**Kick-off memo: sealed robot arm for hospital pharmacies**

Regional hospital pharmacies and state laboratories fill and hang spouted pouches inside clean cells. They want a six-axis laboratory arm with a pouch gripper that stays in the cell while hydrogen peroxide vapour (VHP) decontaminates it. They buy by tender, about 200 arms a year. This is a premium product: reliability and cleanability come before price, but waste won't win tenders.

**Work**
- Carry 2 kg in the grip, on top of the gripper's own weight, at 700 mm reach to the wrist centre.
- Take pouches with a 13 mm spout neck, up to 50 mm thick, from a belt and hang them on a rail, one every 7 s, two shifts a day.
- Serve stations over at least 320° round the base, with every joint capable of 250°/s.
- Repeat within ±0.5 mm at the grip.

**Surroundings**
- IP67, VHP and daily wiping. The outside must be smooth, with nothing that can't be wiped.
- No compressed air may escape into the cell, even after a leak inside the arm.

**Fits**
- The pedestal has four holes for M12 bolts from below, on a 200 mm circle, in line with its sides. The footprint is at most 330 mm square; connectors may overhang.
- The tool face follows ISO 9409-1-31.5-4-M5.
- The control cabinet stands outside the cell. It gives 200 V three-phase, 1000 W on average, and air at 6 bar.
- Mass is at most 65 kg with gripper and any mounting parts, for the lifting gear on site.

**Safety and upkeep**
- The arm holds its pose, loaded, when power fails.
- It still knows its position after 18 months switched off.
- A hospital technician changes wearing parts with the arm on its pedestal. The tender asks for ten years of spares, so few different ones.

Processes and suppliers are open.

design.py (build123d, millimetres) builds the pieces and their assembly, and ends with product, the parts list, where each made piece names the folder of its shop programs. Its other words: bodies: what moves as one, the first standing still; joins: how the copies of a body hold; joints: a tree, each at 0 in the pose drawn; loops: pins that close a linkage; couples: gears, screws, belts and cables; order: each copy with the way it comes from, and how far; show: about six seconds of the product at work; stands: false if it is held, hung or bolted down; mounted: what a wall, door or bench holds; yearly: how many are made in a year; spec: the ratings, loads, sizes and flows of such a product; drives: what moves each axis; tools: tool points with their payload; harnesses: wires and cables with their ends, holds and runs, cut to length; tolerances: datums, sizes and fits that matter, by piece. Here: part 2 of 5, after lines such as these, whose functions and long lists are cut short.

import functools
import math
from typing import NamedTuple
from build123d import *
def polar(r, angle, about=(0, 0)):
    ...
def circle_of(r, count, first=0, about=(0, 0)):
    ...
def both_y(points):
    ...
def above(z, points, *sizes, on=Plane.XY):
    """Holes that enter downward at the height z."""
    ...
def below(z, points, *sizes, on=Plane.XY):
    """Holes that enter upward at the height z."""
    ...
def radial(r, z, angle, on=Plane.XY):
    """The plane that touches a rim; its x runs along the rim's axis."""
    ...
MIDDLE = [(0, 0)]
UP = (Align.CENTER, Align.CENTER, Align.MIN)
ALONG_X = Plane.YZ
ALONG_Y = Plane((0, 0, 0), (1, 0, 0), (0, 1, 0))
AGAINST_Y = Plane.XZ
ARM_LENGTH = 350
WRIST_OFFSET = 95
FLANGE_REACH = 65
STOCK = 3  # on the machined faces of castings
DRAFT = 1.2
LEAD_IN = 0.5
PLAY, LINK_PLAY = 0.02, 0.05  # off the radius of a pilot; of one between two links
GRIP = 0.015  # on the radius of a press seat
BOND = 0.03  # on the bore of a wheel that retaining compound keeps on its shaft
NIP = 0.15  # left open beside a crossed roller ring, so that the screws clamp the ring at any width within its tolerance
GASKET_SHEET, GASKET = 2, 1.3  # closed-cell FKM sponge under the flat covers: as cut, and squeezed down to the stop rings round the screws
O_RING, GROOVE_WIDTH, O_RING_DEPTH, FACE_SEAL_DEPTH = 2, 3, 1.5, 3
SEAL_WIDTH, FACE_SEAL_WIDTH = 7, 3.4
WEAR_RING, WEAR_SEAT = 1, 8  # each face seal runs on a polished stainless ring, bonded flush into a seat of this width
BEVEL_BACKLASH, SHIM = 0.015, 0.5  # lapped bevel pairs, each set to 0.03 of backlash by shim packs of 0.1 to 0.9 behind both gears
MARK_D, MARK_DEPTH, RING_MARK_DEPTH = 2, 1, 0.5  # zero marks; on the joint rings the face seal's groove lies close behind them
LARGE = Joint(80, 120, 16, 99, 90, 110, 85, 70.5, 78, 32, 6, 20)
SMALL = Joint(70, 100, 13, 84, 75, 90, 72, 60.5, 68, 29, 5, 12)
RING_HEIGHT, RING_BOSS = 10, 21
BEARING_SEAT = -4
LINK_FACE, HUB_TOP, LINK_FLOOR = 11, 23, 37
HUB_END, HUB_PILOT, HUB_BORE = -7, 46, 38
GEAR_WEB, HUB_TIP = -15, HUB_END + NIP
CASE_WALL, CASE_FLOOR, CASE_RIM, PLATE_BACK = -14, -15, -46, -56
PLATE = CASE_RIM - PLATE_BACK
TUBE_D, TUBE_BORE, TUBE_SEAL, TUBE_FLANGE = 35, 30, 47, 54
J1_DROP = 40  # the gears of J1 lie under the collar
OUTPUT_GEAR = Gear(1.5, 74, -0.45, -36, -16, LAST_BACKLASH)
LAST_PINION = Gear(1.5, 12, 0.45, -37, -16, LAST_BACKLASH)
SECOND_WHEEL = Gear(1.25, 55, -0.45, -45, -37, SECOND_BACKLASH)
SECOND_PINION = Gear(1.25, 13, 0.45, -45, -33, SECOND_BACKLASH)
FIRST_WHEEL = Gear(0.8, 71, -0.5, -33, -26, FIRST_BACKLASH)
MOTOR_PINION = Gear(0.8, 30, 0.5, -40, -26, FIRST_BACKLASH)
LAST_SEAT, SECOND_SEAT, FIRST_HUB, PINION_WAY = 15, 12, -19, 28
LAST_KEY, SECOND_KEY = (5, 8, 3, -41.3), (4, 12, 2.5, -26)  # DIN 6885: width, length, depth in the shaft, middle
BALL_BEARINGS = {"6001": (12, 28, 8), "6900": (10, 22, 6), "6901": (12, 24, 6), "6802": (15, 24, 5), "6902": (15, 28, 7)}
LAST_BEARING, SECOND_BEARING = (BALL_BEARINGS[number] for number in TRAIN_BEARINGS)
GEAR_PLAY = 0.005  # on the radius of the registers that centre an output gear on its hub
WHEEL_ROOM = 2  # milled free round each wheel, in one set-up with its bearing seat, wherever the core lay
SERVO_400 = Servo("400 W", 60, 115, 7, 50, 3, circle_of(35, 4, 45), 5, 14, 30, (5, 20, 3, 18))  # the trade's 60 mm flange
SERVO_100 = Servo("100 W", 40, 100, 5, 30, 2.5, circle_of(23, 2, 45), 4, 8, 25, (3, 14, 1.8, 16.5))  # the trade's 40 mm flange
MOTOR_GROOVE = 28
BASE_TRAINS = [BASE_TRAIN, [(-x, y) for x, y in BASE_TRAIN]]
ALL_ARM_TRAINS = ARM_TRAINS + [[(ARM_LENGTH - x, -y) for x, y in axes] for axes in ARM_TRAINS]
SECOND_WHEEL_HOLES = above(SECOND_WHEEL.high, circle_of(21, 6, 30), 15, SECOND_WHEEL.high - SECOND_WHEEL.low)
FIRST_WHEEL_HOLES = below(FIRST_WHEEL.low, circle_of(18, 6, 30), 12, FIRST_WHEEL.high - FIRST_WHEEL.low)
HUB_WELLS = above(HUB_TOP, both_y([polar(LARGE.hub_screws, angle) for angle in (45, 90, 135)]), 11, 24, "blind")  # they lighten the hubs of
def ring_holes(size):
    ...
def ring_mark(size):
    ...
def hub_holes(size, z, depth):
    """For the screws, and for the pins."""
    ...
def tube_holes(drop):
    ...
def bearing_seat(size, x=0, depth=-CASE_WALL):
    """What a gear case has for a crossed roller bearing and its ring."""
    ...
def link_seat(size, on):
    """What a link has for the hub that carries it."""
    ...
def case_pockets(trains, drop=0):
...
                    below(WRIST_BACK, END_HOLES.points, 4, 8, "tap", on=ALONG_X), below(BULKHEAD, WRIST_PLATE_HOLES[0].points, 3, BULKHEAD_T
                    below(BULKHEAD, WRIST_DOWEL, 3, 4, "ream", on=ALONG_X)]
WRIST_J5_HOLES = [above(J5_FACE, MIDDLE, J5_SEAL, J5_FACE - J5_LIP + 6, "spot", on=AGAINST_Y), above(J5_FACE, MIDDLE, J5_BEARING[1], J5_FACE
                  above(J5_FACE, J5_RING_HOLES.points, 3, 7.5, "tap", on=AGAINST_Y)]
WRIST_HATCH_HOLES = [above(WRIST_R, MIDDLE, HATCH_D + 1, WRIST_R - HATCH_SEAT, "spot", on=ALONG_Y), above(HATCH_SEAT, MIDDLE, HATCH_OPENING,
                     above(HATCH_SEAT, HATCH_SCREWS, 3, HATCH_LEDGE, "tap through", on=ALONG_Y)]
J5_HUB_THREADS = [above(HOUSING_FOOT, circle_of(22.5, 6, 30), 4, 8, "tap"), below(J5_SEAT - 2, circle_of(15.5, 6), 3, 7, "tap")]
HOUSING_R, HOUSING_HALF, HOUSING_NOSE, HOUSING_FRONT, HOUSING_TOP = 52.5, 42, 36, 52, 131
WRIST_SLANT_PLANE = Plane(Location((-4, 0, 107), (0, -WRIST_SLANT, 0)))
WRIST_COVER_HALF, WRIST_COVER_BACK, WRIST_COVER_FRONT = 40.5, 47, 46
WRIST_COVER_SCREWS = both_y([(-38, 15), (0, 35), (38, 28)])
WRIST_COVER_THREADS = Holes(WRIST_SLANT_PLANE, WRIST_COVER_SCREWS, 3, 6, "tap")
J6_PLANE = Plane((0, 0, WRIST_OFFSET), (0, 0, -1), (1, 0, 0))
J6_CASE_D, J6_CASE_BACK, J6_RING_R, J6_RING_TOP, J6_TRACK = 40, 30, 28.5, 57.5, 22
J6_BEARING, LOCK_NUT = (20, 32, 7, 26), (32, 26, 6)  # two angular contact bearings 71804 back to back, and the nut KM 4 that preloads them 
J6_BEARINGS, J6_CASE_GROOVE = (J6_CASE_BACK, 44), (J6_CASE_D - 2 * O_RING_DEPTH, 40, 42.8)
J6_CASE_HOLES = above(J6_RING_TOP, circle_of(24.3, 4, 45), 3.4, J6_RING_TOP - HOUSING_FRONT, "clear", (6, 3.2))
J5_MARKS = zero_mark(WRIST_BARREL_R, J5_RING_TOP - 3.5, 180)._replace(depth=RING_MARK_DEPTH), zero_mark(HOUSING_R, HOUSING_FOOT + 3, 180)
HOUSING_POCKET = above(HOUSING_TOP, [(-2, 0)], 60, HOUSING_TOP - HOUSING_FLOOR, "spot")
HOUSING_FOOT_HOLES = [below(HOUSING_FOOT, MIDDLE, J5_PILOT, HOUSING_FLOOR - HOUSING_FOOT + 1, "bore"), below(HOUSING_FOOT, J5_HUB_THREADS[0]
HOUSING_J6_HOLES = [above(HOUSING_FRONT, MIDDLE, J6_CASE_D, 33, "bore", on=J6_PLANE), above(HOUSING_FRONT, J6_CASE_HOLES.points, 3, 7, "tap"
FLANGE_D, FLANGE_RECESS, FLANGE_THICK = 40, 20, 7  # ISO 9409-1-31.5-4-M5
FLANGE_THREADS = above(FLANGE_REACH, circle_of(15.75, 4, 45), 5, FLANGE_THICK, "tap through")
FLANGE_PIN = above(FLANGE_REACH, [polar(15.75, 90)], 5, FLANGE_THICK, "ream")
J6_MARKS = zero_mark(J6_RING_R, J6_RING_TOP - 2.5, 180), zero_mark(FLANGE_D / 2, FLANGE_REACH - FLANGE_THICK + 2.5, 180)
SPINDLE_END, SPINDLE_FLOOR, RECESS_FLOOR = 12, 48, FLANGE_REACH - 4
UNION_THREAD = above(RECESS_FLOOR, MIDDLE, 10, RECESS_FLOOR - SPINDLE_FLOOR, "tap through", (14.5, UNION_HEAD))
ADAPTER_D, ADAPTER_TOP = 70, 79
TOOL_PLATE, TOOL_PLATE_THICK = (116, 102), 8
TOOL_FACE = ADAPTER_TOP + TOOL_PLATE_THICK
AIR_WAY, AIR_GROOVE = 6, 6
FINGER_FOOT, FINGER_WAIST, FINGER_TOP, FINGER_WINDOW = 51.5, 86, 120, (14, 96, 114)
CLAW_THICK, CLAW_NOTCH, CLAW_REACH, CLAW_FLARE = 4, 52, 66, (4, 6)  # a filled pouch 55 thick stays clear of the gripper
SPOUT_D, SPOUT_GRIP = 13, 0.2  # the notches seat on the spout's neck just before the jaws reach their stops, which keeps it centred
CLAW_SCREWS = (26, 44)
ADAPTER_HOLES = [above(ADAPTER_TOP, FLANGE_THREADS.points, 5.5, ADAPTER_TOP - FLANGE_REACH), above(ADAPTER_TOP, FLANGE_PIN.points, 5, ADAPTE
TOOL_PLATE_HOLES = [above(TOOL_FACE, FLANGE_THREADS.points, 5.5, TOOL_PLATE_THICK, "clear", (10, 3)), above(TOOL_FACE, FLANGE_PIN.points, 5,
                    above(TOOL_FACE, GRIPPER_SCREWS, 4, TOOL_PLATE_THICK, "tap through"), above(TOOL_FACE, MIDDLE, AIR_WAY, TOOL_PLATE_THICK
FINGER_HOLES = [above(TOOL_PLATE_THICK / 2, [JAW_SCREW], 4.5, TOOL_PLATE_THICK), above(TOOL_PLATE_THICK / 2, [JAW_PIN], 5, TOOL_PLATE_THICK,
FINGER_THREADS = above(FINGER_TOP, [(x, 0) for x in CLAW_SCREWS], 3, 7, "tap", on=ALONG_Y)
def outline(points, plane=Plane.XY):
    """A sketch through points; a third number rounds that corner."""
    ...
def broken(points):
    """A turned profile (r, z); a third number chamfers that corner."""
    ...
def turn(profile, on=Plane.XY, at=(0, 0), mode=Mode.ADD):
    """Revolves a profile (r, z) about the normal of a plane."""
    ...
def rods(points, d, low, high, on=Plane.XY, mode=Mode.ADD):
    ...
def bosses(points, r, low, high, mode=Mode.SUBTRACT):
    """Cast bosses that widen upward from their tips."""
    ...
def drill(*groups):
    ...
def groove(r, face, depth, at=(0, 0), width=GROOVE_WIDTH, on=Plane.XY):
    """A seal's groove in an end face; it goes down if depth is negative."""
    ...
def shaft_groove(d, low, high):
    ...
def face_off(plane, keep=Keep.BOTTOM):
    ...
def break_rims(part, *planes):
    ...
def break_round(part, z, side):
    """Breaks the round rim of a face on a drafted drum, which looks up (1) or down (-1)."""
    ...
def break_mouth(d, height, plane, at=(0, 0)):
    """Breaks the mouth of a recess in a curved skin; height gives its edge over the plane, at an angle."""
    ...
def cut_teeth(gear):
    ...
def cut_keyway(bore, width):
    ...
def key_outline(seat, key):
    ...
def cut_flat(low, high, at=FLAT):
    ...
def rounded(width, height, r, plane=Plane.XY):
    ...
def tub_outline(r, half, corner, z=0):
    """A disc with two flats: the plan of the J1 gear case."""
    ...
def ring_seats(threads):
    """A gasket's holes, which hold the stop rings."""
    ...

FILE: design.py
@functools.cache
def carrier_room():
    parting, rim = CARRIER_SEAT - STOCK, CASE_RIM - J1_DROP - STOCK
    with BuildPart() as room:
        extrude(tub_outline(TUB_R - TUB_WALL, TUB_HALF - TUB_WALL, 12, rim), CARRIER_TOP - 6 - rim, taper=DRAFT)
        fillet(room.edges().group_by(Axis.Z)[-1], 3)
        extrude(tub_outline(COLLAR_R - 7, TUB_HALF - 7, 12, parting), CASE_WALL - parting, taper=1.5)
        fillet(room.edges().group_by(Axis.Z)[-1], 3)
        bosses([axes[0] for axes in BASE_TRAINS], 19.5, CASE_FLOOR - J1_DROP - STOCK, 0)
        bosses([axes[1] for axes in BASE_TRAINS], 15, CASE_FLOOR - J1_DROP - STOCK, 0)
        bosses(BASE_PLATE_SCREWS + BASE_PLATE_DOWELS, 8, rim - 1, 0)
    return room.part


@functools.cache
def carrier_blank():
    parting, rim = CARRIER_SEAT - STOCK, CASE_RIM - J1_DROP - STOCK
    with BuildPart() as blank:
        turn([(0, STOCK), (COLLAR_R - 0.5, STOCK), (COLLAR_R + 0.5, CARRIER_TOP, 6), (NECK_R - 1.9, CARRIER_TOP, 5), (NECK_R - 1.5, parting), (0, parting)])
        extrude(tub_outline(TUB_R + STOCK + 1, TUB_HALF + STOCK + 1, 17, parting), rim - parting, taper=DRAFT)
        with BuildSketch(Plane.XY.offset(CARRIER_TOP - 6)):  # two raised pads under the bolts
            Circle(NECK_R - 2.5)
            Circle(COLLAR_R - 5, mode=Mode.SUBTRACT)
            for side in (1, -1):
                add(outline([(0, 0), polar(side * 200, -39), polar(side * 200, 39)]), mode=Mode.SUBTRACT)
        extrude(amount=PAD_TOP + 1.5 - CARRIER_TOP + 6, taper=3)
        lug = Plane.XY.offset(CARRIER_TOP - 1).rotated((0, 0, LUG_ANGLE))
        extrude(rounded(26, 10, 3, lug.shift_origin(lug.from_local_coords((94, 0, 0)))), 33, taper=2)
        extrude(rounded(22, 16, 4, lug.shift_origin(lug.from_local_coords((103, 0, 0)))), 47, taper=2)
    return blank.part


def boss_faces(trains, drop=0):
    return below(CASE_FLOOR - drop - STOCK, [p for axes in trains for p in axes[:2]], 41, STOCK, "spot")


def tub_plan(z=0):
    return tub_outline(TUB_R - 0.05, TUB_HALF, 14, z)


def make_j1_carrier():
    with BuildPart() as carrier:
        add(carrier_blank())
        add(carrier_room(), mode=Mode.SUBTRACT)
        rods(MIDDLE, 2 * COLLAR_R + 4, 0, STOCK, mode=Mode.SUBTRACT)
        face_off(Plane.XY.offset(CASE_RIM - J1_DROP), Keep.TOP)
        with BuildSketch(Plane.XY.offset(CARRIER_SEAT)):
            Circle(NECK_R + 5)
            add(tub_plan(), mode=Mode.SUBTRACT)
        extrude(amount=-J1_DROP, mode=Mode.SUBTRACT)
        break_round(carrier, 0, 1)
        break_round(carrier, CARRIER_SEAT, -1)
        drill(*bearing_seat(LARGE, depth=J1_DROP - CASE_FLOOR + STOCK), CARRIER_HOLES, J1_PLUG, boss_faces(BASE_TRAINS, J1_DROP), *wheel_reliefs(BASE_TRAINS, J1_DROP),
              *case_pockets(BASE_TRAINS, J1_DROP), *case_rim_holes(BASE_PLATE_SCREWS, BASE_PLATE_DOWELS, J1_DROP))
    return carrier.part


def base_plate_plan(z=0):
    return tub_outline(TUB_R - 0.5, TUB_HALF, 14, z)


def make_j1_gear_plate():
    with BuildPart() as plate:
        extrude(base_plate_plan(PLATE_BACK - J1_DROP), PLATE)
        drill(*BASE_PLATE_HOLES[0], *BASE_PLATE_HOLES[1])
        for axes in BASE_TRAINS:
            groove(MOTOR_GROOVE, PLATE_BACK - J1_DROP, O_RING_DEPTH, axes[2])
    return plate.part


def angle_section(foot, height, thick, width):
    """A sheet bent once: its leg stands on x = 0, its foot lies along +x."""
    extrude(outline([(0, 0, 2 * thick), (foot, 0), (foot, thick), (thick, thick, thick), (thick, height), (0, height)], Plane.XZ), width / 2, both=True)


def make_base_panel():
    with BuildPart() as panel:
        angle_section(PANEL_FOOT, PANEL_HEIGHT, PANEL_THICK, PANEL_WIDTH)
        drill(above(PANEL_THICK, PANEL_FOOT_HOLES, 4.5, PANEL_THICK), PANEL_CLAMP, *PANEL_THREADS)
    return panel.part


def cable_bracket(foot):
    with BuildPart() as bracket:
        angle_section(foot + 5, BRACKET_HEIGHT, BRACKET_THICK, BRACKET_WIDTH)
        drill(above(BRACKET_THICK, both_y([(foot, BRACKET_PITCH)]), 4.5, BRACKET_THICK), above(BRACKET_THICK, BRACKET_EYES, 5.5, BRACKET_THICK, on=ALONG_X))
    return bracket.part


def make_cable_bracket():
    return cable_bracket(SHORT_FOOT)


def make_shoulder_cable_bracket():
    return cable_bracket(LONG_FOOT)


def make_backup_board():
    with BuildPart() as board:
        Box(*BOARD, BOARD_THICK, align=UP)
        drill(above(BOARD_THICK, BOARD_HOLES, 3.2, BOARD_THICK))
    return board.part


# ================================================================ main joints
def ring_profile(size):
    lip, boss = size.seal / 2 - 1.5, size.outer / 2 + 5
    return broken([(size.outer / 2, NIP, LEAD_IN), (size.ring_r, NIP, 0.5), (size.ring_r, RING_HEIGHT, 0.5), (boss, RING_HEIGHT), (boss, RING_BOSS, 1), (size.seal / 2, RING_BOSS, LEAD_IN),
                   (size.seal / 2, RING_BOSS - SEAL_WIDTH), (lip, RING_BOSS - SEAL_WIDTH), (lip, BEARING_SEAT + size.width), (size.outer / 2, BEARING_SEAT + size.width)])


def joint_ring(size):
    with BuildPart() as ring:
        turn(ring_profile(size))
        groove(size.groove, RING_HEIGHT, -FACE_SEAL_DEPTH)
        groove(size.groove, 0, O_RING_DEPTH)
        drill(ring_holes(size), ring_mark(size))
    return ring.part


def make_joint_ring():
    return joint_ring(LARGE)


def make_j3_ring():
    return joint_ring(SMALL)


def wear_ring(track, outside):
    with BuildPart() as ring:
        rods(MIDDLE, 2 * outside, 0, WEAR_RING)
        drill(above(WEAR_RING, MIDDLE, 2 * track - WEAR_SEAT + 0.4, WEAR_RING))
    return ring.part


def make_wear_ring():
    return wear_ring(LARGE.groove, SHOULDER_BARREL_R)


def make_j3_wear_ring():
    return wear_ring(SMALL.groove, ELBOW_NECK_R)


def make_j5_wear_ring():
    return wear_ring(J5_GROOVE, HOUSING_FRONT - 0.2)


def hub_profile(size):
    shoulder, pilot = BEARING_SEAT + size.width, HUB_PILOT / 2 - PLAY
    return broken([(TUBE_SEAL / 2, HUB_TIP, LEAD_IN), (size.bore / 2, HUB_TIP, LEAD_IN), (size.bore / 2, shoulder), (size.track / 2, shoulder, 1), (size.track / 2, HUB_TOP, 1), (pilot, HUB_TOP),
                   (pilot, HUB_TOP + 4, LEAD_IN), (HUB_BORE / 2, HUB_TOP + 4, 0.5), (HUB_BORE / 2, HUB_TIP + SEAL_WIDTH), (TUBE_SEAL / 2, HUB_TIP + SEAL_WIDTH)])


def joint_hub(size, *wells):
    with BuildPart() as hub:
        turn(hub_profile(size))
        drill(*hub_holes(size, HUB_END, HUB_TOP - HUB_END), *wells)
    return hub.part


def make_joint_hub():
    return joint_hub(LARGE, HUB_WELLS)


def make_j3_hub():
    return joint_hub(SMALL)


def spacer_profile():
    seat, outside, low = LARGE.bore / 2, LARGE.track / 2 - 1, HUB_END - J1_DROP
    return broken([(HUB_PILOT / 2, low, 0.5), (seat, low, LEAD_IN), (seat, HUB_END - 6), (outside, HUB_END - 2), (outside, BEARING_SEAT, 0.5), (seat + GEAR_PLAY, BEARING_SEAT, LEAD_IN),
                   (seat + GEAR_PLAY, HUB_END), (HUB_PILOT / 2, HUB_END, 0.5)])


def make_j1_spacer():
    with BuildPart() as spacer:
        turn(spacer_profile())
        drill(*hub_holes(LARGE, HUB_END - J1_DROP, J1_DROP))
    return spacer.part


def output_teeth(size):
    return OUTPUT_GEAR._replace(low=OUTPUT_GEAR.high - size.gear_width)


def output_gear_profile(size):
    gear, seat, hub, rim = output_teeth(size), size.bore / 2 + GEAR_PLAY, size.track / 2 + 0.5, OUTPUT_GEAR.tip - 8
    well = size.hub_screws + size.hub_thread
    return broken([(rim, gear.low, 0.5), (gear.tip, gear.low), (gear.tip, gear.high), (hub, gear.high, 1), (hub, BEARING_SEAT, 0.5), (seat, BEARING_SEAT, LEAD_IN), (seat, HUB_END),
                   (HUB_PILOT / 2, HUB_END), (HUB_PILOT / 2, GEAR_WEB), (well, GEAR_WEB, 0.5), (well, gear.high - 5), (rim, gear.high - 5, 1)])


def output_gear(size):
    with BuildPart() as gear:
        turn(output_gear_profile(size))
        drill(*hub_holes(size, GEAR_WEB, HUB_END - GEAR_WEB))
        cut_teeth(output_teeth(size))
    return gear.part


def make_output_gear():
    return output_gear(LARGE)


def make_j3_output_gear():
    return output_gear(SMALL)


def last_shaft_profile():
    gear, r, seat, rear, front = LAST_PINION, LAST_BEARING[0] / 2, LAST_SEAT / 2 + GRIP, CASE_RIM - LAST_BEARING[2], CASE_FLOOR + LAST_BEARING[2]
    return broken([(0, rear), (r, rear, LEAD_IN), (r, CASE_RIM), (seat, CASE_RIM, 0.3), (seat, gear.low), (gear.tip, gear.low),
                   (gear.tip, gear.high), (7.5, gear.high), (7.5, CASE_FLOOR), (r, CASE_FLOOR), (r, front, LEAD_IN), (0, front)])


def second_shaft_profile():
    gear, r, seat, rear, front = SECOND_PINION, SECOND_BEARING[0] / 2, SECOND_SEAT / 2 + GRIP, CASE_RIM - SECOND_BEARING[2], CASE_FLOOR + SECOND_BEARING[2]
    return broken([(0, rear), (r, rear, LEAD_IN), (r, CASE_RIM), (6.5, CASE_RIM), (6.5, gear.low), (gear.tip, gear.low), (gear.tip, gear.high), (seat, gear.high),
                   (seat, CASE_FLOOR, 0.3), (r, CASE_FLOOR), (r, front, LEAD_IN), (0, front)])


def make_last_pinion_shaft():
    with BuildPart() as shaft:
        turn(last_shaft_profile())
        extrude(key_outline(LAST_SEAT, LAST_KEY), 5, mode=Mode.SUBTRACT)
        cut_teeth(LAST_PINION)
    return shaft.part


def make_second_pinion_shaft():
    with BuildPart() as shaft:
        turn(second_shaft_profile())
        extrude(key_outline(SECOND_SEAT, SECOND_KEY), 5, mode=Mode.SUBTRACT)
        cut_teeth(SECOND_PINION)
    return shaft.part


def wheel_profile(gear, bore, hub=None):
    top = [(10.5, gear.high, 0.5), (10.5, hub, 0.5), (bore / 2, hub, 0.3)] if hub else [(bore / 2, gear.high, 0.3)]
    return broken([(bore / 2, gear.low, 0.3), (gear.tip, gear.low), (gear.tip, gear.high), *top])


def keyed_wheel(gear, bore, key, hub=None, holes=()):
    with BuildPart() as wheel:
        turn(wheel_profile(gear, bore, hub))
        cut_keyway(bore, key)
        drill(*holes)
        cut_teeth(gear)
    return wheel.part


def make_second_wheel():
    return keyed_wheel(SECOND_WHEEL, LAST_SEAT, LAST_KEY[0], holes=[SECOND_WHEEL_HOLES])


def make_first_wheel():
    return keyed_wheel(FIRST_WHEEL, SECOND_SEAT, SECOND_KEY[0], FIRST_HUB, [FIRST_WHEEL_HOLES])


def make_motor_pinion():
    return keyed_wheel(MOTOR_PINION, SERVO_400.shaft + BOND, SERVO_400.key[0])


def tube_profile(drop):
    seat, top, r = PLATE_BACK - drop, HUB_TOP + 4, TUBE_D / 2 - PLAY
    return broken([(TUBE_BORE / 2, seat - 3, 2), (TUBE_FLANGE / 2, seat - 3, 0.3), (TUBE_FLANGE / 2, seat, 0.3), (r, seat), (r, top, 1), (TUBE_BORE / 2, top, 1)])


def cable_tube(drop):
    with BuildPart() as tube:
        turn(tube_profile(drop))
        drill(tube_holes(drop))
    return tube.part


def make_cable_tube():
    return cable_tube(0)


def make_j1_cable_tube():
    return cable_tube(J1_DROP)


# ================================================================ shoulder
def stadium(inset, plane=Plane.XY):
    with BuildSketch(plane) as sketch:
        SlotCenterToCenter(SLANT_STRAIGHT, 2 * (SLANT_R - inset), rotation=90)
    return sketch.sketch


def oval(r, straight, plane):
    """A circle or a stadium in four edges that match, for lofting."""
    corner = (r, straight / 2) if straight else polar(r, 90 * SLANT_STRAIGHT / (math.pi * SLANT_R + SLANT_STRAIGHT))
    with BuildLine(plane) as line:
        for side in (1, -1):
            x, y = side * corner[0], side * corner[1]
            ThreePointArc((x, y), (0, side * (r + straight / 2)), (-x, y))
            if straight:
                Line((-x, y), (-x, -y))
            else:
                ThreePointArc((-x, y), (-side * r, 0), (-x, -y))
    return line.wire()


def shoulder_column(inset, past):
    """From the round foot to the slanted rim."""
    return Solid.make_loft([oval(SHOULDER_R - inset, 0, J1_PLANE.offset(LINK_FACE - STOCK)), oval(SLANT_R - inset, SLANT_STRAIGHT, Plane(Pos(0, 0, past) * SLANT_PLANE.location))], ruled=True)


@functools.cache
def shoulder_blank():
    with BuildPart() as blank:
        add(shoulder_column(0, 8))
        rods(MIDDLE, 2 * SHOULDER_BARREL_R, LINK_FACE - STOCK, ARM_FACE + 10, J2_PLANE)
        with Locations(SLANT_PLANE), Locations((0, SLANT_STRAIGHT / 2, -SLANT_NECK_DEPTH)):
            Cone(SLANT_NECK_FOOT, SLANT_NECK_TOP, SLANT_NECK_DEPTH, align=UP)
        face_off(SLANT_PLANE.offset(STOCK))
    return blank.part


@functools.cache
def shoulder_room():
    floor = HUB_TOP + 7
    with BuildPart() as room:
        add(shoulder_column(SHOULDER_WALL, 8))
        turn([(0, floor), (SHOULDER_BARREL_R - SHOULDER_WALL, floor, 4), (SHOULDER_BARREL_R - SHOULDER_WALL, ARM_FACE + 10), (0, ARM_FACE + 10)], J2_PLANE)
        face_off(SLANT_PLANE.offset(-SLANT_FLANGE))
        extrude(stadium(SLANT_RIM, SLANT_PLANE.offset(-SLANT_FLANGE - 1)), SLANT_FLANGE + STOCK + 2)
        face_off(J1_PLANE.offset(floor), Keep.TOP)
        for plane, r in ((J1_PLANE, 53), (J2_PLANE, 40)):
            turn([(0, HUB_TOP), (r + 6, HUB_TOP), (r, LINK_FLOOR), (0, LINK_FLOOR)], plane, mode=Mode.SUBTRACT)
    return room.part


def make_shoulder():
    with BuildPart() as shoulder:
        add(shoulder_blank())
        add(shoulder_room(), mode=Mode.SUBTRACT)
        face_off(SLANT_PLANE)
        for plane in (J1_PLANE, J2_PLANE):
            face_off(plane.offset(LINK_FACE), Keep.TOP)
            groove(LARGE.groove, LINK_FACE, WEAR_RING, width=WEAR_SEAT, on=plane)
            drill(*link_seat(LARGE, plane))
        drill(SLANT_THREADS, SHOULDER_BRACKET, *SHOULDER_MARKS)
    return shoulder.part


def make_shoulder_cover():
    with BuildPart() as cover:
        extrude(stadium(0), SHOULDER_COVER_THICK)
        drill(above(SHOULDER_COVER_THICK, SLANT_SCREWS, 4.5, SHOULDER_COVER_THICK))
    return cover.part


def make_shoulder_gasket():
    with BuildPart() as gasket:
        extrude(stadium(0), GASKET_SHEET)
        extrude(stadium(SLANT_RIM), GASKET_SHEET, mode=Mode.SUBTRACT)
        drill(ring_seats(SLANT_THREADS))
    return gasket.part


# ================================================================ upper arm
def arm_outline(inset, z=0):
    a, b, lean = ARM_R - inset, ARM_TIP_R - inset, math.degrees(math.acos((ARM_R - ARM_TIP_R) / ARM_LENGTH))
    tip = (ARM_LENGTH, 0)
    with BuildSketch(Plane.XY.offset(z)) as sketch:
        with BuildLine():
            ThreePointArc(polar(a, lean), (-a, 0), polar(a, -lean))
            Line(polar(a, -lean), polar(b, -lean, tip))
            ThreePointArc(polar(b, -lean, tip), polar(b, 0, tip), polar(b, lean, tip))
            Line(polar(b, lean, tip), polar(a, lean))
        make_face()
    return sketch.sketch


def rim_bead(side):
    """The bead round the arm's rim (1) or the cover's (-1), which runs out into the wall."""
    extrude(arm_outline(-BEAD, CASE_RIM - side * STOCK), side * (STOCK + BEAD_HEIGHT), taper=1.5)
    lean = (STOCK + BEAD_HEIGHT) * math.tan(math.radians(1.5))
    extrude(arm_outline(lean - BEAD, CASE_RIM + side * BEAD_HEIGHT), side * 2 * BEAD, taper=35)

@functools.cache
def arm_room():
    rim = CASE_RIM - STOCK
    with BuildPart() as room:
        with BuildSketch(Plane.XY.offset(rim)) as plan:  # the wall swells round each screw and dowel
            add(arm_outline(ARM_WALL))
            with Locations(*ARM_PLATE_SCREWS, *ARM_PLATE_DOWELS):
                Circle(RIM_BOSS, mode=Mode.SUBTRACT)
            with Locations((ARM_LENGTH / 2, 0)):
                Rectangle(CROSS_WALL, 2 * ARM_R, mode=Mode.SUBTRACT)
            add(offset(offset(plan.sketch_local, -5, mode=Mode.PRIVATE), 5, mode=Mode.PRIVATE), mode=Mode.REPLACE)
        extrude(amount=-ARM_FRONT - rim, taper=1.5)
        fillet(room.edges().group_by(Axis.Z)[-1], 3)
        near, far = LARGE.ring_screws + 2, ARM_LENGTH - SMALL.ring_screws - 2  # the front wall is thicker under the rings
        extrude(outline([(-ARM_R, 0), (-ARM_R, CASE_WALL), (near, CASE_WALL, 4), (near + 5, 0.5 - ARM_FRONT), (far - 5, 0.5 - ARM_FRONT), (far, CASE_WALL, 4), (2 * ARM_LENGTH, CASE_WALL), (2 * ARM_LENGTH, 0)],
                        Plane.XZ), ARM_R, both=True, mode=Mode.SUBTRACT)
        bosses([axes[0] for axes in ALL_ARM_TRAINS], 18, CASE_FLOOR - STOCK, 0)
        bosses([axes[1] for axes in ALL_ARM_TRAINS], 15, CASE_FLOOR - STOCK, 0)
    return room.part


@functools.cache
def arm_blank():
    rim = CASE_RIM - STOCK
    with BuildPart() as blank:
        extrude(arm_outline(0, rim), STOCK - rim, taper=1.5)
        fillet(blank.edges().group_by(Axis.Z)[-1], ARM_EDGE + STOCK)
        rim_bead(1)
    return blank.part


ARM_RELIEFS = [*wheel_reliefs(ALL_ARM_TRAINS[2:]), below(CASE_FLOOR - STOCK, [(0, 0), (ARM_LENGTH, 0)], round(2 * (OUTPUT_GEAR.tip + WHEEL_ROOM)), STOCK, "spot")]


def make_upper_arm():
    with BuildPart() as arm:
        add(arm_blank())
        add(arm_room(), mode=Mode.SUBTRACT)
        face_off(Plane.XY)
        face_off(Plane.XY.offset(CASE_RIM), Keep.TOP)
        with BuildSketch(Plane.XY.offset(CASE_RIM)):
            add(arm_outline(COVER_GROOVE - GROOVE_WIDTH / 2))
            add(arm_outline(COVER_GROOVE + GROOVE_WIDTH / 2), mode=Mode.SUBTRACT)
        extrude(amount=O_RING_DEPTH, mode=Mode.SUBTRACT)
        drill(*bearing_seat(LARGE, depth=STOCK - CASE_FLOOR), *bearing_seat(SMALL, ARM_LENGTH), ARM_PLUGS, boss_faces(ALL_ARM_TRAINS), *ARM_RELIEFS, *case_pockets(ALL_ARM_TRAINS),
              *case_rim_holes(ARM_PLATE_SCREWS, ARM_PLATE_DOWELS))
    return arm.part


def pocket_plan(corners):
    return outline([(x, y, POCKET_CORNER) for x, y in corners], Plane.XY.offset(CASE_RIM))


def make_arm_gear_plate():
    with BuildPart() as plate:
        extrude(arm_outline(PLATE_INSET, PLATE_BACK), PLATE)
        for corners in ARM_PLATE_POCKETS:
            extrude(pocket_plan(corners), POCKET_DEPTH, dir=(0, 0, -1), mode=Mode.SUBTRACT)
        drill(*ARM_PLATE_HOLES[0], *ARM_PLATE_HOLES[1])
        for axes in ALL_ARM_TRAINS:
            groove(MOTOR_GROOVE, PLATE_BACK, O_RING_DEPTH, axes[2])
    return plate.part


def cover_body(inset):
    """A drafted tub with a crowned back."""
    with BuildPart() as body:
        extrude(arm_outline(inset, CASE_RIM + STOCK), COVER_CROWN - CASE_RIM - 10, taper=3.5)
        with Locations((ARM_LENGTH / 2, 0, COVER_CROWN + CROWN_R)):
            Cylinder(CROWN_R - inset, 3 * ARM_R, rotation=(90, 0, 0), mode=Mode.INTERSECT)
        fillet(body.faces().sort_by(Axis.Z)[0].edges(), COVER_EDGE - inset)
    return body.part


@functools.cache
def motor_cover_blank():
    with BuildPart() as blank:
        add(cover_body(0))
        rim_bead(-1)
    return blank.part


@functools.cache
def motor_cover_room():
    with BuildPart() as room:
        add(cover_body(COVER_WALL))
        for seat, points in COVER_SEATS.items():
            for at in points:
                turn([(0, seat - 14), (14, seat - 14), (9, seat + STOCK), (0, seat + STOCK)], at=at, mode=Mode.SUBTRACT)
    return room.part


def well_mouth(x, angle):
    """The height of a bolt well's edge over the crown's top."""
    return math.sqrt(CROWN_R ** 2 - (x + polar(COVER_WELL / 2, angle)[0] - ARM_LENGTH / 2) ** 2) - CROWN_R


def make_motor_cover():
    with BuildPart() as cover:
        add(motor_cover_blank())
        add(motor_cover_room(), mode=Mode.SUBTRACT)
        face_off(Plane.XY.offset(CASE_RIM))
        drill(*COVER_HOLES, *PILLAR_SEATS)
        for holes in COVER_HOLES:
            for x, y in holes.points:
                break_mouth(COVER_WELL, functools.partial(well_mouth, x), holes.plane, (x, y))
    return cover.part


# ================================================================ elbow and J4
def barrel_section(inset, front):
    """The elbow's swelling drum with its slightly domed end."""
    back, r = ELBOW_BACK + inset, ELBOW_END_R - inset
    with BuildSketch(Plane.XZ) as half:
        with BuildLine():
            TangentArc((back, 0), (back + 4, r), tangent=(0.025, 1))
            ThreePointArc((back + 4, r), ((ELBOW_BACK + ELBOW_MOUTH) / 2, ELBOW_R - inset), (front, r))
            Polyline((front, r), (front, 0), (back, 0))
        make_face()
        fillet(half.vertices().sort_by_distance((back, r, 0))[0], ELBOW_EDGE - inset)
    return half.sketch


@functools.cache
def elbow_blank():
    with BuildPart() as blank:
        revolve(barrel_section(0, ELBOW_MOUTH + STOCK), Axis.X)
        rods(MIDDLE, 2 * ELBOW_NECK_R, LINK_FACE - STOCK, ARM_FACE, J3_PLANE)
        fillet(blank.edges().filter_by(GeomType.BSPLINE), 6)
        turn([(ELBOW_R - 1, ELBOW_SEAM - 1), (ELBOW_R + SEAM_STEP, ELBOW_SEAM), (ELBOW_R - 1, ELBOW_SEAM + 14)], ALONG_X)
        face_off(ALONG_X.offset(CAP_SEAT - STOCK), Keep.TOP)
    return blank.part


@functools.cache
def elbow_room():
    floor, r, way_in, ledge = HUB_TOP + 7, ELBOW_NECK_R - ELBOW_WALL - 1, CAP_PILOT / 2 - STOCK, CAP_SEAT + CAP_DEPTH - STOCK
    with BuildPart() as room:
        revolve(barrel_section(ELBOW_WALL, ELBOW_MOUTH - MOUTH_FLANGE), Axis.X)
        fillet(room.faces().sort_by(Axis.X)[-1].edges(), 3)
        turn([(way_in, ELBOW_BACK), (ELBOW_R, ELBOW_BACK), (ELBOW_R, ledge + ELBOW_R - way_in), (way_in, ledge)], ALONG_X, mode=Mode.SUBTRACT)
        turn([(0, LINK_FLOOR), (36, LINK_FLOOR), (40, floor), (r, floor, 4), (r, ARM_FACE), (0, ARM_FACE)], J3_PLANE)
    return room.part


def make_elbow():
    with BuildPart() as elbow:
        add(elbow_blank())
        add(elbow_room(), mode=Mode.SUBTRACT)
        face_off(ALONG_X.offset(ELBOW_MOUTH))
        face_off(J3_PLANE.offset(LINK_FACE), Keep.TOP)
        face_off(ALONG_X.offset(CAP_SEAT), Keep.TOP)
        groove(SMALL.groove, LINK_FACE, WEAR_RING, width=WEAR_SEAT, on=J3_PLANE)
        drill(*link_seat(SMALL, J3_PLANE), *MOUTH_HOLES, CAP_BORE, *CAP_HOLES, ELBOW_MARK)
    return elbow.part


def cap_profile():
    """The cap's spigot, on a disc from which its dome is turned."""
    pilot, end = CAP_PILOT / 2 - LINK_PLAY, CAP_SEAT + CAP_DEPTH
    return broken([(0, ELBOW_BACK), (ELBOW_END_R, ELBOW_BACK), (ELBOW_END_R, CAP_SEAT), (pilot, CAP_SEAT), (pilot, end, 1), (0, end)])


def make_elbow_cap():
    d, low, high = CAP_GROOVE
    with BuildPart() as cap:
        revolve(barrel_section(0, ELBOW_MOUTH + STOCK), Axis.X)
        turn(cap_profile(), ALONG_X, mode=Mode.INTERSECT)
        groove(d / 2 + GROOVE_WIDTH / 2, low, high - low, on=ALONG_X)
        drill(CAP_HOLLOW, *CAP_THREADS)
    return cap.part


def nose_profile():
    pilot, step, seal = MOUTH_D / 2 - LINK_PLAY, REDUCER_SEAT - 20, NOSE_FRONT - SEAL_WIDTH
    spigot, seam = GLAND_R - GROOVE_WIDTH, ELBOW_MOUTH + 0.1
    return broken([(NOSE_CHAMBER / 2, NOSE_BACK, LEAD_IN), (pilot - 0.3, NOSE_BACK, LEAD_IN), (pilot - 0.3, REDUCER_SEAT), (pilot, REDUCER_SEAT + 2), (pilot, MOUTH_SEAT), (spigot, MOUTH_SEAT), (spigot, seam),
                   (ELBOW_END_R + 0.2, seam), (ELBOW_END_R + 0.2, ELBOW_MOUTH + 4), (ELBOW_END_R - 1.5, NOSE_FRONT - 4), (J4_RING_R + 1, NOSE_FRONT), (NOSE_SEAL / 2, NOSE_FRONT, LEAD_IN), (NOSE_SEAL / 2, seal), (NOSE_SEAL / 2 - 1.5, seal),
                   (NOSE_SEAL / 2 - 1.5, REDUCER_SEAT), (REDUCER_BODY / 2 + PLAY, REDUCER_SEAT, LEAD_IN), (REDUCER_BODY / 2 + PLAY, step), (NOSE_CHAMBER / 2, step)])


def make_elbow_nose():
    with BuildPart() as nose:
        turn(nose_profile())
        groove(SMALL.groove, NOSE_FRONT, -FACE_SEAL_DEPTH)
        width, length, depth, middle = INDEX_SLOT
        with BuildSketch(radial(INDEX_SEAT, middle, INDEX_ANGLE)):
            SlotOverall(length, width)
        extrude(amount=depth, mode=Mode.SUBTRACT)
        drill(NOSE_HOLES, REDUCER_THREADS, NOSE_THREADS, INDEX_THREAD)
    return nose.part


def make_j4_index():
    reach, half = J4_RING[1] - INDEX_SCREW, INDEX_WIDTH / 2
    with BuildPart() as tab:
        with BuildSketch():
            Circle(half)
            add(outline([(0, -half), (reach, -half, 2), (reach, half, 2), (0, half)]))
        extrude(amount=INDEX_THICK)
        drill(above(INDEX_THICK, MIDDLE, 3.4, INDEX_THICK), above(INDEX_THICK, [(sum(J4_RING) / 2 - INDEX_SCREW, 0)], MARK_D + 0.5, INDEX_THICK))
    return tab.part


def j4_plate_profile():
    r, pilot = MOUTH_D / 2 - 0.5, NOSE_CHAMBER / 2 - PLAY
    return broken([(0, J4_PLATE_BACK), (r, J4_PLATE_BACK, 0.5), (r, NOSE_BACK, 0.3), (pilot, NOSE_BACK), (pilot, NOSE_BACK + 2, LEAD_IN), (0, NOSE_BACK + 2)])


def make_j4_motor_plate():
    with BuildPart() as plate:
        turn(j4_plate_profile())
        drill(*J4_PLATE_HOLES)
    return plate.part


def j4_gear_profile():
    gear, floor, seat = J4_GEAR, REDUCER_SEAT + REDUCER_INPUT, REDUCER_COLLAR / 2 + PLAY
    return broken([(10.5, gear.low, 0.3), (gear.tip, gear.low), (gear.tip, gear.high), (seat, gear.high, 0.3), (seat, floor), (10.5, floor)])


def make_j4_gear():
    with BuildPart() as gear:
        turn(j4_gear_profile())
        drill(J4_GEAR_HOLES)
        cut_teeth(J4_GEAR)
    return gear.part


def make_j4_pinion():
    return keyed_wheel(J4_PINION, SERVO_100.shaft + BOND, SERVO_100.key[0])


def j4_tube_profile():
    r, bore, back = J4_TUBE_D / 2, J4_TUBE_BORE / 2, J4_PLATE_BACK - 4
    return broken([(bore, back, 1.5), (r + 1.5, back, 0.3), (r + 1.5, J4_PLATE_BACK), (r - PLAY, J4_PLATE_BACK), (r - PLAY, J4_FLOOR - 0.5, LEAD_IN), (bore, J4_FLOOR - 0.5, 0.5)])


def make_j4_cable_tube():
    with BuildPart() as tube:
        turn(j4_tube_profile())
    return tube.part


def j4_flange_profile():
    face, pilot, track = REDUCER_SEAT + REDUCER_OUTPUT, ROOT_PILOT / 2 - LINK_PLAY, NOSE_TRACK / 2
    return broken([(14, face), (31 + PLAY, face), (31 + PLAY, face - 0.7), (track, face - 0.7, 1), (track, J4_RING[0]), (J4_RING_R, J4_RING[0], 0.3), (J4_RING_R, J4_RING[1], 1), (pilot, J4_RING[1]),
                   (pilot, J4_RING[1] + 3, LEAD_IN), (31.5, J4_RING[1] + 3, 0.5), (31.5, J4_FLOOR), (J4_TUBE_SEAL / 2, J4_FLOOR, LEAD_IN), (J4_TUBE_SEAL / 2, J4_FLOOR - SEAL_WIDTH), (14, J4_FLOOR - SEAL_WIDTH)])


def make_j4_flange():
    with BuildPart() as flange:
        turn(j4_flange_profile())
        groove(FOREARM_GROOVE, FOREARM_ROOT, -O_RING_DEPTH)
        drill(J4_OUTPUT_HOLES, ROOT_THREADS, J4_MARK)
    return flange.part


# ================================================================ forearm and wrist
@functools.cache
def forearm_blank():
    a, b = FOREARM_ROOT + FOREARM_FLANGE, FOREARM_END - FOREARM_FLANGE
    with BuildPart() as blank:
        turn([(0, FOREARM_ROOT - 2), (ROOT_R, FOREARM_ROOT - 2), (ROOT_R, a + 1.2, 2), (39, a + 3.2, 8), (37, a + 50, 300), (40, b - 2.5, 5), (END_R, b - 1.5, 2), (END_R, FOREARM_END + 5), (0, FOREARM_END + 5)])
    return blank.part


def make_forearm():
    a, b, pilot = FOREARM_ROOT + FOREARM_FLANGE, FOREARM_END - FOREARM_FLANGE, WRIST_PILOT / 2 - LINK_PLAY
    with BuildPart() as forearm:
        add(forearm_blank())
        turn(broken([(FOREARM_BORE / 2, FOREARM_ROOT), (70, FOREARM_ROOT), (70, a), (ROOT_SEAT_R, a), (ROOT_SEAT_R, a + 20), (END_SEAT_R, b - 20), (END_SEAT_R, b), (70, b), (70, FOREARM_END),
                     (pilot, FOREARM_END), (pilot, FOREARM_END + 3, LEAD_IN), (FOREARM_BORE / 2, FOREARM_END + 3)]), mode=Mode.INTERSECT)
        break_rims(forearm, *[Plane.XY.offset(z) for z in (FOREARM_ROOT, a, b, FOREARM_END)])
        groove(FOREARM_GROOVE, FOREARM_END, -O_RING_DEPTH)
        drill(ROOT_BORE, ROOT_HOLES, END_HOLES)
    return forearm.part


def thimble(r, back):
    """A drum along x that ends in a half ball about the wrist centre."""
    with BuildSketch(Plane.XZ) as half:
        with BuildLine():
            Polyline((r, 0), (back, 0), (back, r), (0, r))
            RadiusArc((0, r), (r, 0), r)
        make_face()
    revolve(half.sketch, Axis.X)


@functools.cache
def wrist_body_blank():
    with BuildPart() as blank:
        thimble(WRIST_R, WRIST_BACK - STOCK)
        rods(MIDDLE, 2 * WRIST_BARREL_R, 0, J5_FACE + STOCK, AGAINST_Y)
    return blank.part


@functools.cache
def wrist_body_room():
    with BuildPart() as room:
        thimble(WRIST_R - WRIST_WALL, BULKHEAD + BULKHEAD_THICK)
        face_off(AGAINST_Y.offset(J5_LIP))
        face_off(ALONG_Y.offset(HATCH_SEAT - HATCH_LEDGE))
    return room.part


def hatch_mouth(angle):
    """The height of the hatch recess's edge over the drum's top: on the ball in front, on the drum behind."""
    x, y = polar(WRIST_HATCH_HOLES[0].d / 2, angle)
    return math.sqrt(WRIST_R ** 2 - max(x, 0) ** 2 - y ** 2) - WRIST_R


def make_wrist_body():
    with BuildPart() as body:
        add(wrist_body_blank())
        add(wrist_body_room(), mode=Mode.SUBTRACT)
        face_off(ALONG_X.offset(WRIST_BACK), Keep.TOP)
        face_off(AGAINST_Y.offset(J5_FACE))
        drill(*WRIST_BACK_HOLES, *WRIST_J5_HOLES, *WRIST_HATCH_HOLES)
        groove(HATCH_GROOVE, HATCH_SEAT, -O_RING_DEPTH, on=ALONG_Y)
        break_rims(body, ALONG_X.offset(WRIST_BACK), AGAINST_Y.offset(J5_FACE))
        break_mouth(WRIST_HATCH_HOLES[0].d, hatch_mouth, WRIST_HATCH_HOLES[0].plane)
    return body.part


def steady_profile():
    _, d, width = STEADY_BEARING
    floor, pilot, ledge, top = STEADY_SEAT - WAVE_SPRING[2], HATCH_OPENING / 2 - PLAY, HATCH_SEAT - HATCH_LEDGE, HATCH_SEAT + STEADY_FLANGE
    return broken([(d / 2 - 2.5, floor - 2), (STEADY_D / 2, floor - 2, LEAD_IN), (STEADY_D / 2, ledge), (pilot, ledge, LEAD_IN), (pilot, HATCH_SEAT), (HATCH_D / 2, HATCH_SEAT, 0.3), (HATCH_D / 2, top, 0.3),
                   (d / 2 + 1, top, LEAD_IN), (d / 2 + 1, STEADY_SEAT + width + 3), (d / 2, STEADY_SEAT + width + 1), (d / 2, floor), (d / 2 - 2.5, floor)])


def make_j6_steady():
    with BuildPart() as steady:
        turn(steady_profile())
        drill(STEADY_HOLES, *STEADY_WINDOWS)
    return steady.part


def make_wrist_hatch():
    with BuildPart() as hatch:
        rods(MIDDLE, HATCH_D, 0, WRIST_COVER_THICK)
        drill(above(WRIST_COVER_THICK, HATCH_SCREWS, 3.4, WRIST_COVER_THICK))
    return hatch.part


def make_hatch_gasket():
    with BuildPart() as gasket:
        rods(MIDDLE, HATCH_D, 0, GASKET_SHEET)
        drill(ring_seats(WRIST_HATCH_HOLES[2]), above(GASKET_SHEET, MIDDLE, HATCH_OPENING, GASKET_SHEET))
    return gasket.part


def wrist_plate_profile():
    r = WRIST_PILOT / 2 - LINK_PLAY
    return broken([(0, BULKHEAD - WRIST_PLATE), (r, BULKHEAD - WRIST_PLATE, 0.3), (r, BULKHEAD, LEAD_IN), (BOSS_R, BULKHEAD), (BOSS_R, BOSS_TOP, 0.3), (0, BOSS_TOP)])


def boss_plan():
    return tub_outline(BOSS_R, BOSS_HALF, 6)


def make_wrist_motor_plate():
    with BuildPart() as plate:
        turn(wrist_plate_profile())
        with BuildSketch(Plane.XY.offset(BULKHEAD)):
            Circle(BOSS_R + 1)
            add(boss_plan(), mode=Mode.SUBTRACT)
        extrude(amount=BOSS_TOP - BULKHEAD, mode=Mode.SUBTRACT)
        drill(*WRIST_PLATE_HOLES, COLLAR_HOLES)
    return plate.part


def j5_ring_profile():
    low, pilot = J5_SEAT + J5_BEARING[2], J5_BEARING[1] / 2 - LINK_PLAY
    return broken([(J5_SEAL / 2 - 1.5, low), (pilot, low, LEAD_IN), (pilot, J5_FACE + NIP), (WRIST_BARREL_R, J5_FACE + NIP, 0.3), (WRIST_BARREL_R, J5_RING_TOP, 0.3), (J5_SEAL / 2, J5_RING_TOP, LEAD_IN),
                   (J5_SEAL / 2, J5_FACE), (J5_SEAL / 2 - 1.5, J5_FACE)])


def make_j5_ring():
    with BuildPart() as ring:
        turn(j5_ring_profile())
        groove(J5_GROOVE, J5_RING_TOP, -FACE_SEAL_DEPTH)
        groove(J5_GROOVE, J5_FACE, O_RING_DEPTH)
        drill(J5_RING_HOLES, J5_MARKS[0])
    return ring.part


MITRE_SEAT = MITRE_BACK + SHIM
J5_HUB_END, J6_SHAFT_BEARING = J5_SEAT - 2, WRIST_OFFSET - MITRE_SEAT - BALL_BEARINGS["6802"][2]


def j5_hub_profile():
    low, upper, seat, shoulder, pilot = J5_HUB_END, J6_SHAFT_BEARING, J5_BEARING[0] / 2, J5_SEAT + J5_BEARING[2], J5_PILOT / 2 - PLAY
    _, d, width = BALL_BEARINGS["6802"]
    return broken([(d / 2 - 1.5, low, 0.3), (seat, low, LEAD_IN), (seat, shoulder), (J5_TRACK / 2, shoulder, 0.5), (J5_TRACK / 2, HOUSING_FOOT, 0.8), (pilot, HOUSING_FOOT), (pilot, upper + width, LEAD_IN),
                   (d / 2, upper + width, 0.3), (d / 2, upper), (d / 2 - 1.5, upper)])


def make_j5_hub():
    with BuildPart() as hub:
        turn(j5_hub_profile())
        drill(*J5_HUB_THREADS)
    return hub.part


J6_WHEEL_SEAT, J6_WHEEL_HUB = WRIST_OFFSET + WRIST_MOTOR_SPREAD - J6_WHEEL_BACK - SHIM, 11
J6_JOURNAL = WRIST_OFFSET + STEADY_SEAT
J6_SHAFT_FLATS, J6_SHAFT_END = [(SPINDLE_END, MITRE_SEAT), (J6_WHEEL_SEAT, J6_JOURNAL)], J6_JOURNAL + STEADY_BEARING[2] + 3
CLIP_SEAT = J6_WHEEL_SEAT + J6_WHEEL_HUB + 2 * SHIM  # the shims that aren't needed behind the wheel go in front of it
WHEEL_CLIP = (14.3, CLIP_SEAT, CLIP_SEAT + 1.1)  # DIN 471 15 x 1
JOURNAL_CLIP, JOURNAL_BORE = (11.5, J6_JOURNAL + STEADY_BEARING[2], J6_JOURNAL + STEADY_BEARING[2] + 1.1), 8  # DIN 471 12 x 1


def j6_shaft_profile():
    """Along z from the mitre gears' apex."""
    r, collar, journal = J6_SHAFT_D / 2, WRIST_OFFSET - J6_SHAFT_BEARING, STEADY_BEARING[0] / 2
    return broken([(0, SPINDLE_END), (r, SPINDLE_END, 0.3), (r, collar), (r + 1, collar), (r + 1, J6_WHEEL_SEAT), (r + GRIP, J6_WHEEL_SEAT), (r + GRIP, J6_JOURNAL, 0.3), (journal, J6_JOURNAL),
                   (journal, J6_SHAFT_END, 0.3), (0, J6_SHAFT_END)])


J6_SHAFT_WAY = [(J6_SHAFT_BORE / 2 + 0.8, SPINDLE_END), (J6_SHAFT_BORE / 2, SPINDLE_END + 0.8), (J6_SHAFT_BORE / 2, J6_WHEEL_SEAT), (JOURNAL_BORE / 2, J6_WHEEL_SEAT + 0.35),
                (JOURNAL_BORE / 2, J6_SHAFT_END - 0.3), (JOURNAL_BORE / 2 + 0.3, J6_SHAFT_END)]


def make_j6_shaft():
    with BuildPart() as shaft:
        turn(j6_shaft_profile())
        turn([(0, SPINDLE_END), *J6_SHAFT_WAY, (0, J6_SHAFT_END)], mode=Mode.SUBTRACT)
        shaft_groove(*WHEEL_CLIP)
        shaft_groove(*JOURNAL_CLIP)
        for low, high in J6_SHAFT_FLATS:
            cut_flat(low, high)
    return shaft.part

@functools.cache
def wrist_housing_blank():
    foot, front = HOUSING_FOOT - STOCK, HOUSING_FRONT + STOCK + 1
    with BuildPart() as blank:
        with BuildSketch(Plane.XY.offset(foot)) as plan:
            with BuildLine():
                side = [(-4, HOUSING_HALF), (26, HOUSING_HALF), (38, HOUSING_NOSE), (front, HOUSING_NOSE)]
                Polyline(*[(x, -y) for x, y in side], *side[::-1])
                ThreePointArc(side[0], (-4 - HOUSING_HALF, 0), (-4, -HOUSING_HALF))
            make_face()
            fillet([v for v in plan.vertices() if v.X > 0], 6)
        extrude(amount=HOUSING_TOP + STOCK - foot, taper=DRAFT)
        turn([(0, foot), (HOUSING_R, foot), (HOUSING_R - 0.3, HOUSING_FOOT + 8, 10), (HOUSING_HALF - 7, HOUSING_FOOT + 34), (0, HOUSING_FOOT + 34)])
        face_off(WRIST_SLANT_PLANE.offset(STOCK))
    return blank.part


def make_wrist_housing():
    with BuildPart() as housing:
        add(wrist_housing_blank())
        face_off(Plane.XY.offset(HOUSING_FOOT), Keep.TOP)
        for plane in (WRIST_SLANT_PLANE, Plane.XY.offset(HOUSING_TOP), J6_PLANE.offset(HOUSING_FRONT)):
            face_off(plane)
        groove(J5_GROOVE, HOUSING_FOOT, WEAR_RING, width=WEAR_SEAT)
        drill(HOUSING_POCKET, *HOUSING_FOOT_HOLES, *HOUSING_J6_HOLES, WRIST_COVER_THREADS, J5_MARKS[1])
    return housing.part


def wrist_cover_outline():
    with BuildSketch() as sketch:
        with BuildLine():
            back = TangentArc((-WRIST_COVER_BACK, 0), (WRIST_COVER_HALF - WRIST_COVER_BACK, WRIST_COVER_HALF), tangent=(0, 1))
            Polyline(back @ 1, (33, WRIST_COVER_HALF - 0.5), (WRIST_COVER_FRONT, HOUSING_NOSE - 1.5), (WRIST_COVER_FRONT, 0))
            mirror(about=Plane.XZ)
        make_face()
    return sketch.sketch


def make_wrist_cover():
    with BuildPart() as cover:
        extrude(wrist_cover_outline(), WRIST_COVER_THICK, dir=(0, 0, 1))
        drill(above(WRIST_COVER_THICK, WRIST_COVER_SCREWS, 3.4, WRIST_COVER_THICK))
    return cover.part


def make_wrist_gasket():
    with BuildPart() as gasket:
        extrude(wrist_cover_outline(), GASKET_SHEET, dir=(0, 0, 1))
        extrude(rounded(68, 59, 29, Plane((2, 0, 0))), GASKET_SHEET, mode=Mode.SUBTRACT)
        drill(ring_seats(WRIST_COVER_THREADS))
    return gasket.part


def j6_case_profile():
    d, width, pilot = J6_BEARING[1] - 0.01, J6_BEARING[2], J6_CASE_D / 2 - PLAY  # both outer rings are a light drive fit, against the shoulder between them
    return broken([(d / 2, J6_CASE_BACK, LEAD_IN), (pilot, J6_CASE_BACK, LEAD_IN), (pilot, HOUSING_FRONT), (J6_RING_R, HOUSING_FRONT, 0.3), (J6_RING_R, J6_RING_TOP, 0.5), (d / 2, J6_RING_TOP, LEAD_IN),
                   (d / 2, J6_BEARINGS[1]), (d / 2 - 2, J6_BEARINGS[1]), (d / 2 - 2, J6_BEARINGS[0] + width), (d / 2, J6_BEARINGS[0] + width)])


def make_j6_case():
    with BuildPart() as case:
        turn(j6_case_profile())
        shaft_groove(*J6_CASE_GROOVE)
        drill(J6_CASE_HOLES, J6_MARKS[0])
    return case.part


SPINDLE_RELIEF = (18.5, J6_BEARINGS[0] - 1.2, J6_BEARINGS[0] + 0.8)  # ends the lock nut's thread, M20 x 1


def spindle_profile():
    seat, shoulder, back = J6_BEARING[0] / 2, J6_BEARINGS[1] + J6_BEARING[2], FLANGE_REACH - FLANGE_THICK
    return broken([(0, SPINDLE_END), (J6_SHAFT_D / 2, SPINDLE_END, 0.3), (J6_SHAFT_D / 2, MITRE_SEAT), (seat, MITRE_SEAT, LEAD_IN), (seat, shoulder), (J6_TRACK / 2, shoulder, 0.3),
                   (J6_TRACK / 2, back), (FLANGE_D / 2, back, 0.3), (FLANGE_D / 2, FLANGE_REACH, LEAD_IN), (0, FLANGE_REACH)])


SPINDLE_RECESS = [(FLANGE_RECESS / 2 + LEAD_IN, FLANGE_REACH), (FLANGE_RECESS / 2, FLANGE_REACH - LEAD_IN), (FLANGE_RECESS / 2, RECESS_FLOOR)]


def make_tool_flange():
    with BuildPart() as spindle:
        turn(spindle_profile())
        shaft_groove(*SPINDLE_RELIEF)
        cut_flat(*J6_SHAFT_FLATS[0])
        turn([(0, SPINDLE_END), *J6_SHAFT_WAY[:2], (J6_SHAFT_BORE / 2, SPINDLE_FLOOR), (0, SPINDLE_FLOOR)], mode=Mode.SUBTRACT)
        turn([(0, FLANGE_REACH), *SPINDLE_RECESS, (0, RECESS_FLOOR)], mode=Mode.SUBTRACT)
        drill(UNION_THREAD, FLANGE_THREADS, FLANGE_PIN, J6_MARKS[1])
    return spindle.part


# ================================================================ gripper
def adapter_profile():
    pilot = FLANGE_RECESS / 2 - PLAY
    return broken([(AIR_WAY / 2, RECESS_FLOOR + O_RING_DEPTH), (pilot, RECESS_FLOOR + O_RING_DEPTH, LEAD_IN), (pilot, FLANGE_REACH), (ADAPTER_D / 2, FLANGE_REACH, 2), (ADAPTER_D / 2, ADAPTER_TOP, 0.5), (AIR_WAY / 2, ADAPTER_TOP)])


def make_tool_adapter():
    with BuildPart() as adapter:
        turn(adapter_profile())
        groove(AIR_GROOVE, ADAPTER_TOP, -O_RING_DEPTH)
        drill(*ADAPTER_HOLES)
    return adapter.part


def make_gripper_plate():
    with BuildPart() as plate:
        extrude(rounded(*TOOL_PLATE, 3, Plane.XY.offset(ADAPTER_TOP)), TOOL_PLATE_THICK)
        break_rims(plate, Plane.XY.offset(ADAPTER_TOP), Plane.XY.offset(TOOL_FACE))
        groove(AIR_GROOVE, TOOL_FACE, -O_RING_DEPTH)
        drill(*TOOL_PLATE_HOLES)
    return plate.part


def finger_outline():
    half, (x, low, high) = TOOL_PLATE[0] / 2, FINGER_WINDOW
    return outline([(0.5, FINGER_FOOT), (half, FINGER_FOOT, 2), (half, FINGER_WAIST, 6), (half - 4, FINGER_WAIST + 6, 6), (half - 4, FINGER_TOP, 2), (0.5, FINGER_TOP), (0.5, high), (x, high, 7), (x, low, 7), (0.5, low)])


def make_finger():
    with BuildPart() as finger:
        extrude(finger_outline(), TOOL_PLATE_THICK / 2, both=True)
        drill(*FINGER_HOLES, FINGER_THREADS)
    return finger.part


def make_finger_claw():
    flare = [(0.5 + CLAW_FLARE[0], CLAW_REACH, 2), (0.5, CLAW_REACH - CLAW_FLARE[1], 2)]
    with BuildPart() as claw:
        extrude(outline([(0.5, -6), (54, -6, 2), (54, 10, 3), (18, 24, 5), (18, CLAW_REACH, 4), *flare], Plane.XY.offset(-CLAW_THICK / 2)), CLAW_THICK, dir=(0, 0, 1))
        drill(above(CLAW_THICK / 2, [(-SPOUT_GRIP, CLAW_NOTCH)], SPOUT_D, CLAW_THICK), above(CLAW_THICK / 2, [(x, 0) for x in CLAW_SCREWS], 3.4, CLAW_THICK))
    return claw.part


# ================================================================ bought parts
def shank(d, length):
    turn(broken([(0, -length), (d / 2, -length, 0.12 * min(d, 5)), (d / 2, 0), (0, 0)]))


def hexagon(flats, low, high, mode=Mode.ADD):
    extrude(outline(circle_of(flats / math.sqrt(3), 6), Plane.XY.offset(low)), high - low, dir=(0, 0, 1), mode=mode)


def make_cap_screw(d, length):
    head, key = {3: (5.5, 2.5), 4: (7, 3), 5: (8.5, 4), 6: (10, 5), 12: (18, 10)}[d]
    with BuildPart() as screw:
        shank(d, length)
        turn(broken([(0, 0), (head / 2, 0), (head / 2, d, d / 10), (0, d)]))
        hexagon(key, 0.45 * d, d, Mode.SUBTRACT)
    return screw.part


def make_button_screw(d, length):
    with BuildPart() as screw:
        shank(d, length)
        with BuildSketch(Plane.XZ):
            with BuildLine():
                Polyline((0.5 * d, 0.55 * d), (0, 0.55 * d), (0, 0), (0.95 * d, 0), (0.95 * d, 0.08 * d))
                RadiusArc((0.5 * d, 0.55 * d), (0.95 * d, 0.08 * d), 1.2 * d)
            make_face()
        revolve(axis=Axis.Z)
        hexagon(0.5 * d + 0.5, 0.22 * d, d, Mode.SUBTRACT)
    return screw.part


def make_countersunk_screw(d, length):
    with BuildPart() as screw:
        shank(d, length)
        turn([(0, 0), (1.12 * d, 0), (0, -1.12 * d)])
        hexagon(0.5 * d + 0.5, -0.45 * d, 0, Mode.SUBTRACT)
    return screw.part


def make_flange_bolt(d, length):
    flats, height, flange = {5: (8, 5.4, 11.8), 6: (10, 6.6, 14.2)}[d]
    with BuildPart() as bolt:
        shank(d, length)
        hexagon(flats, 0, height)
        turn([(0, 0), (flange / 2, 0), (flange / 2, 1), (flats / 2 - 0.2, 2), (0, 2)])
    return bolt.part
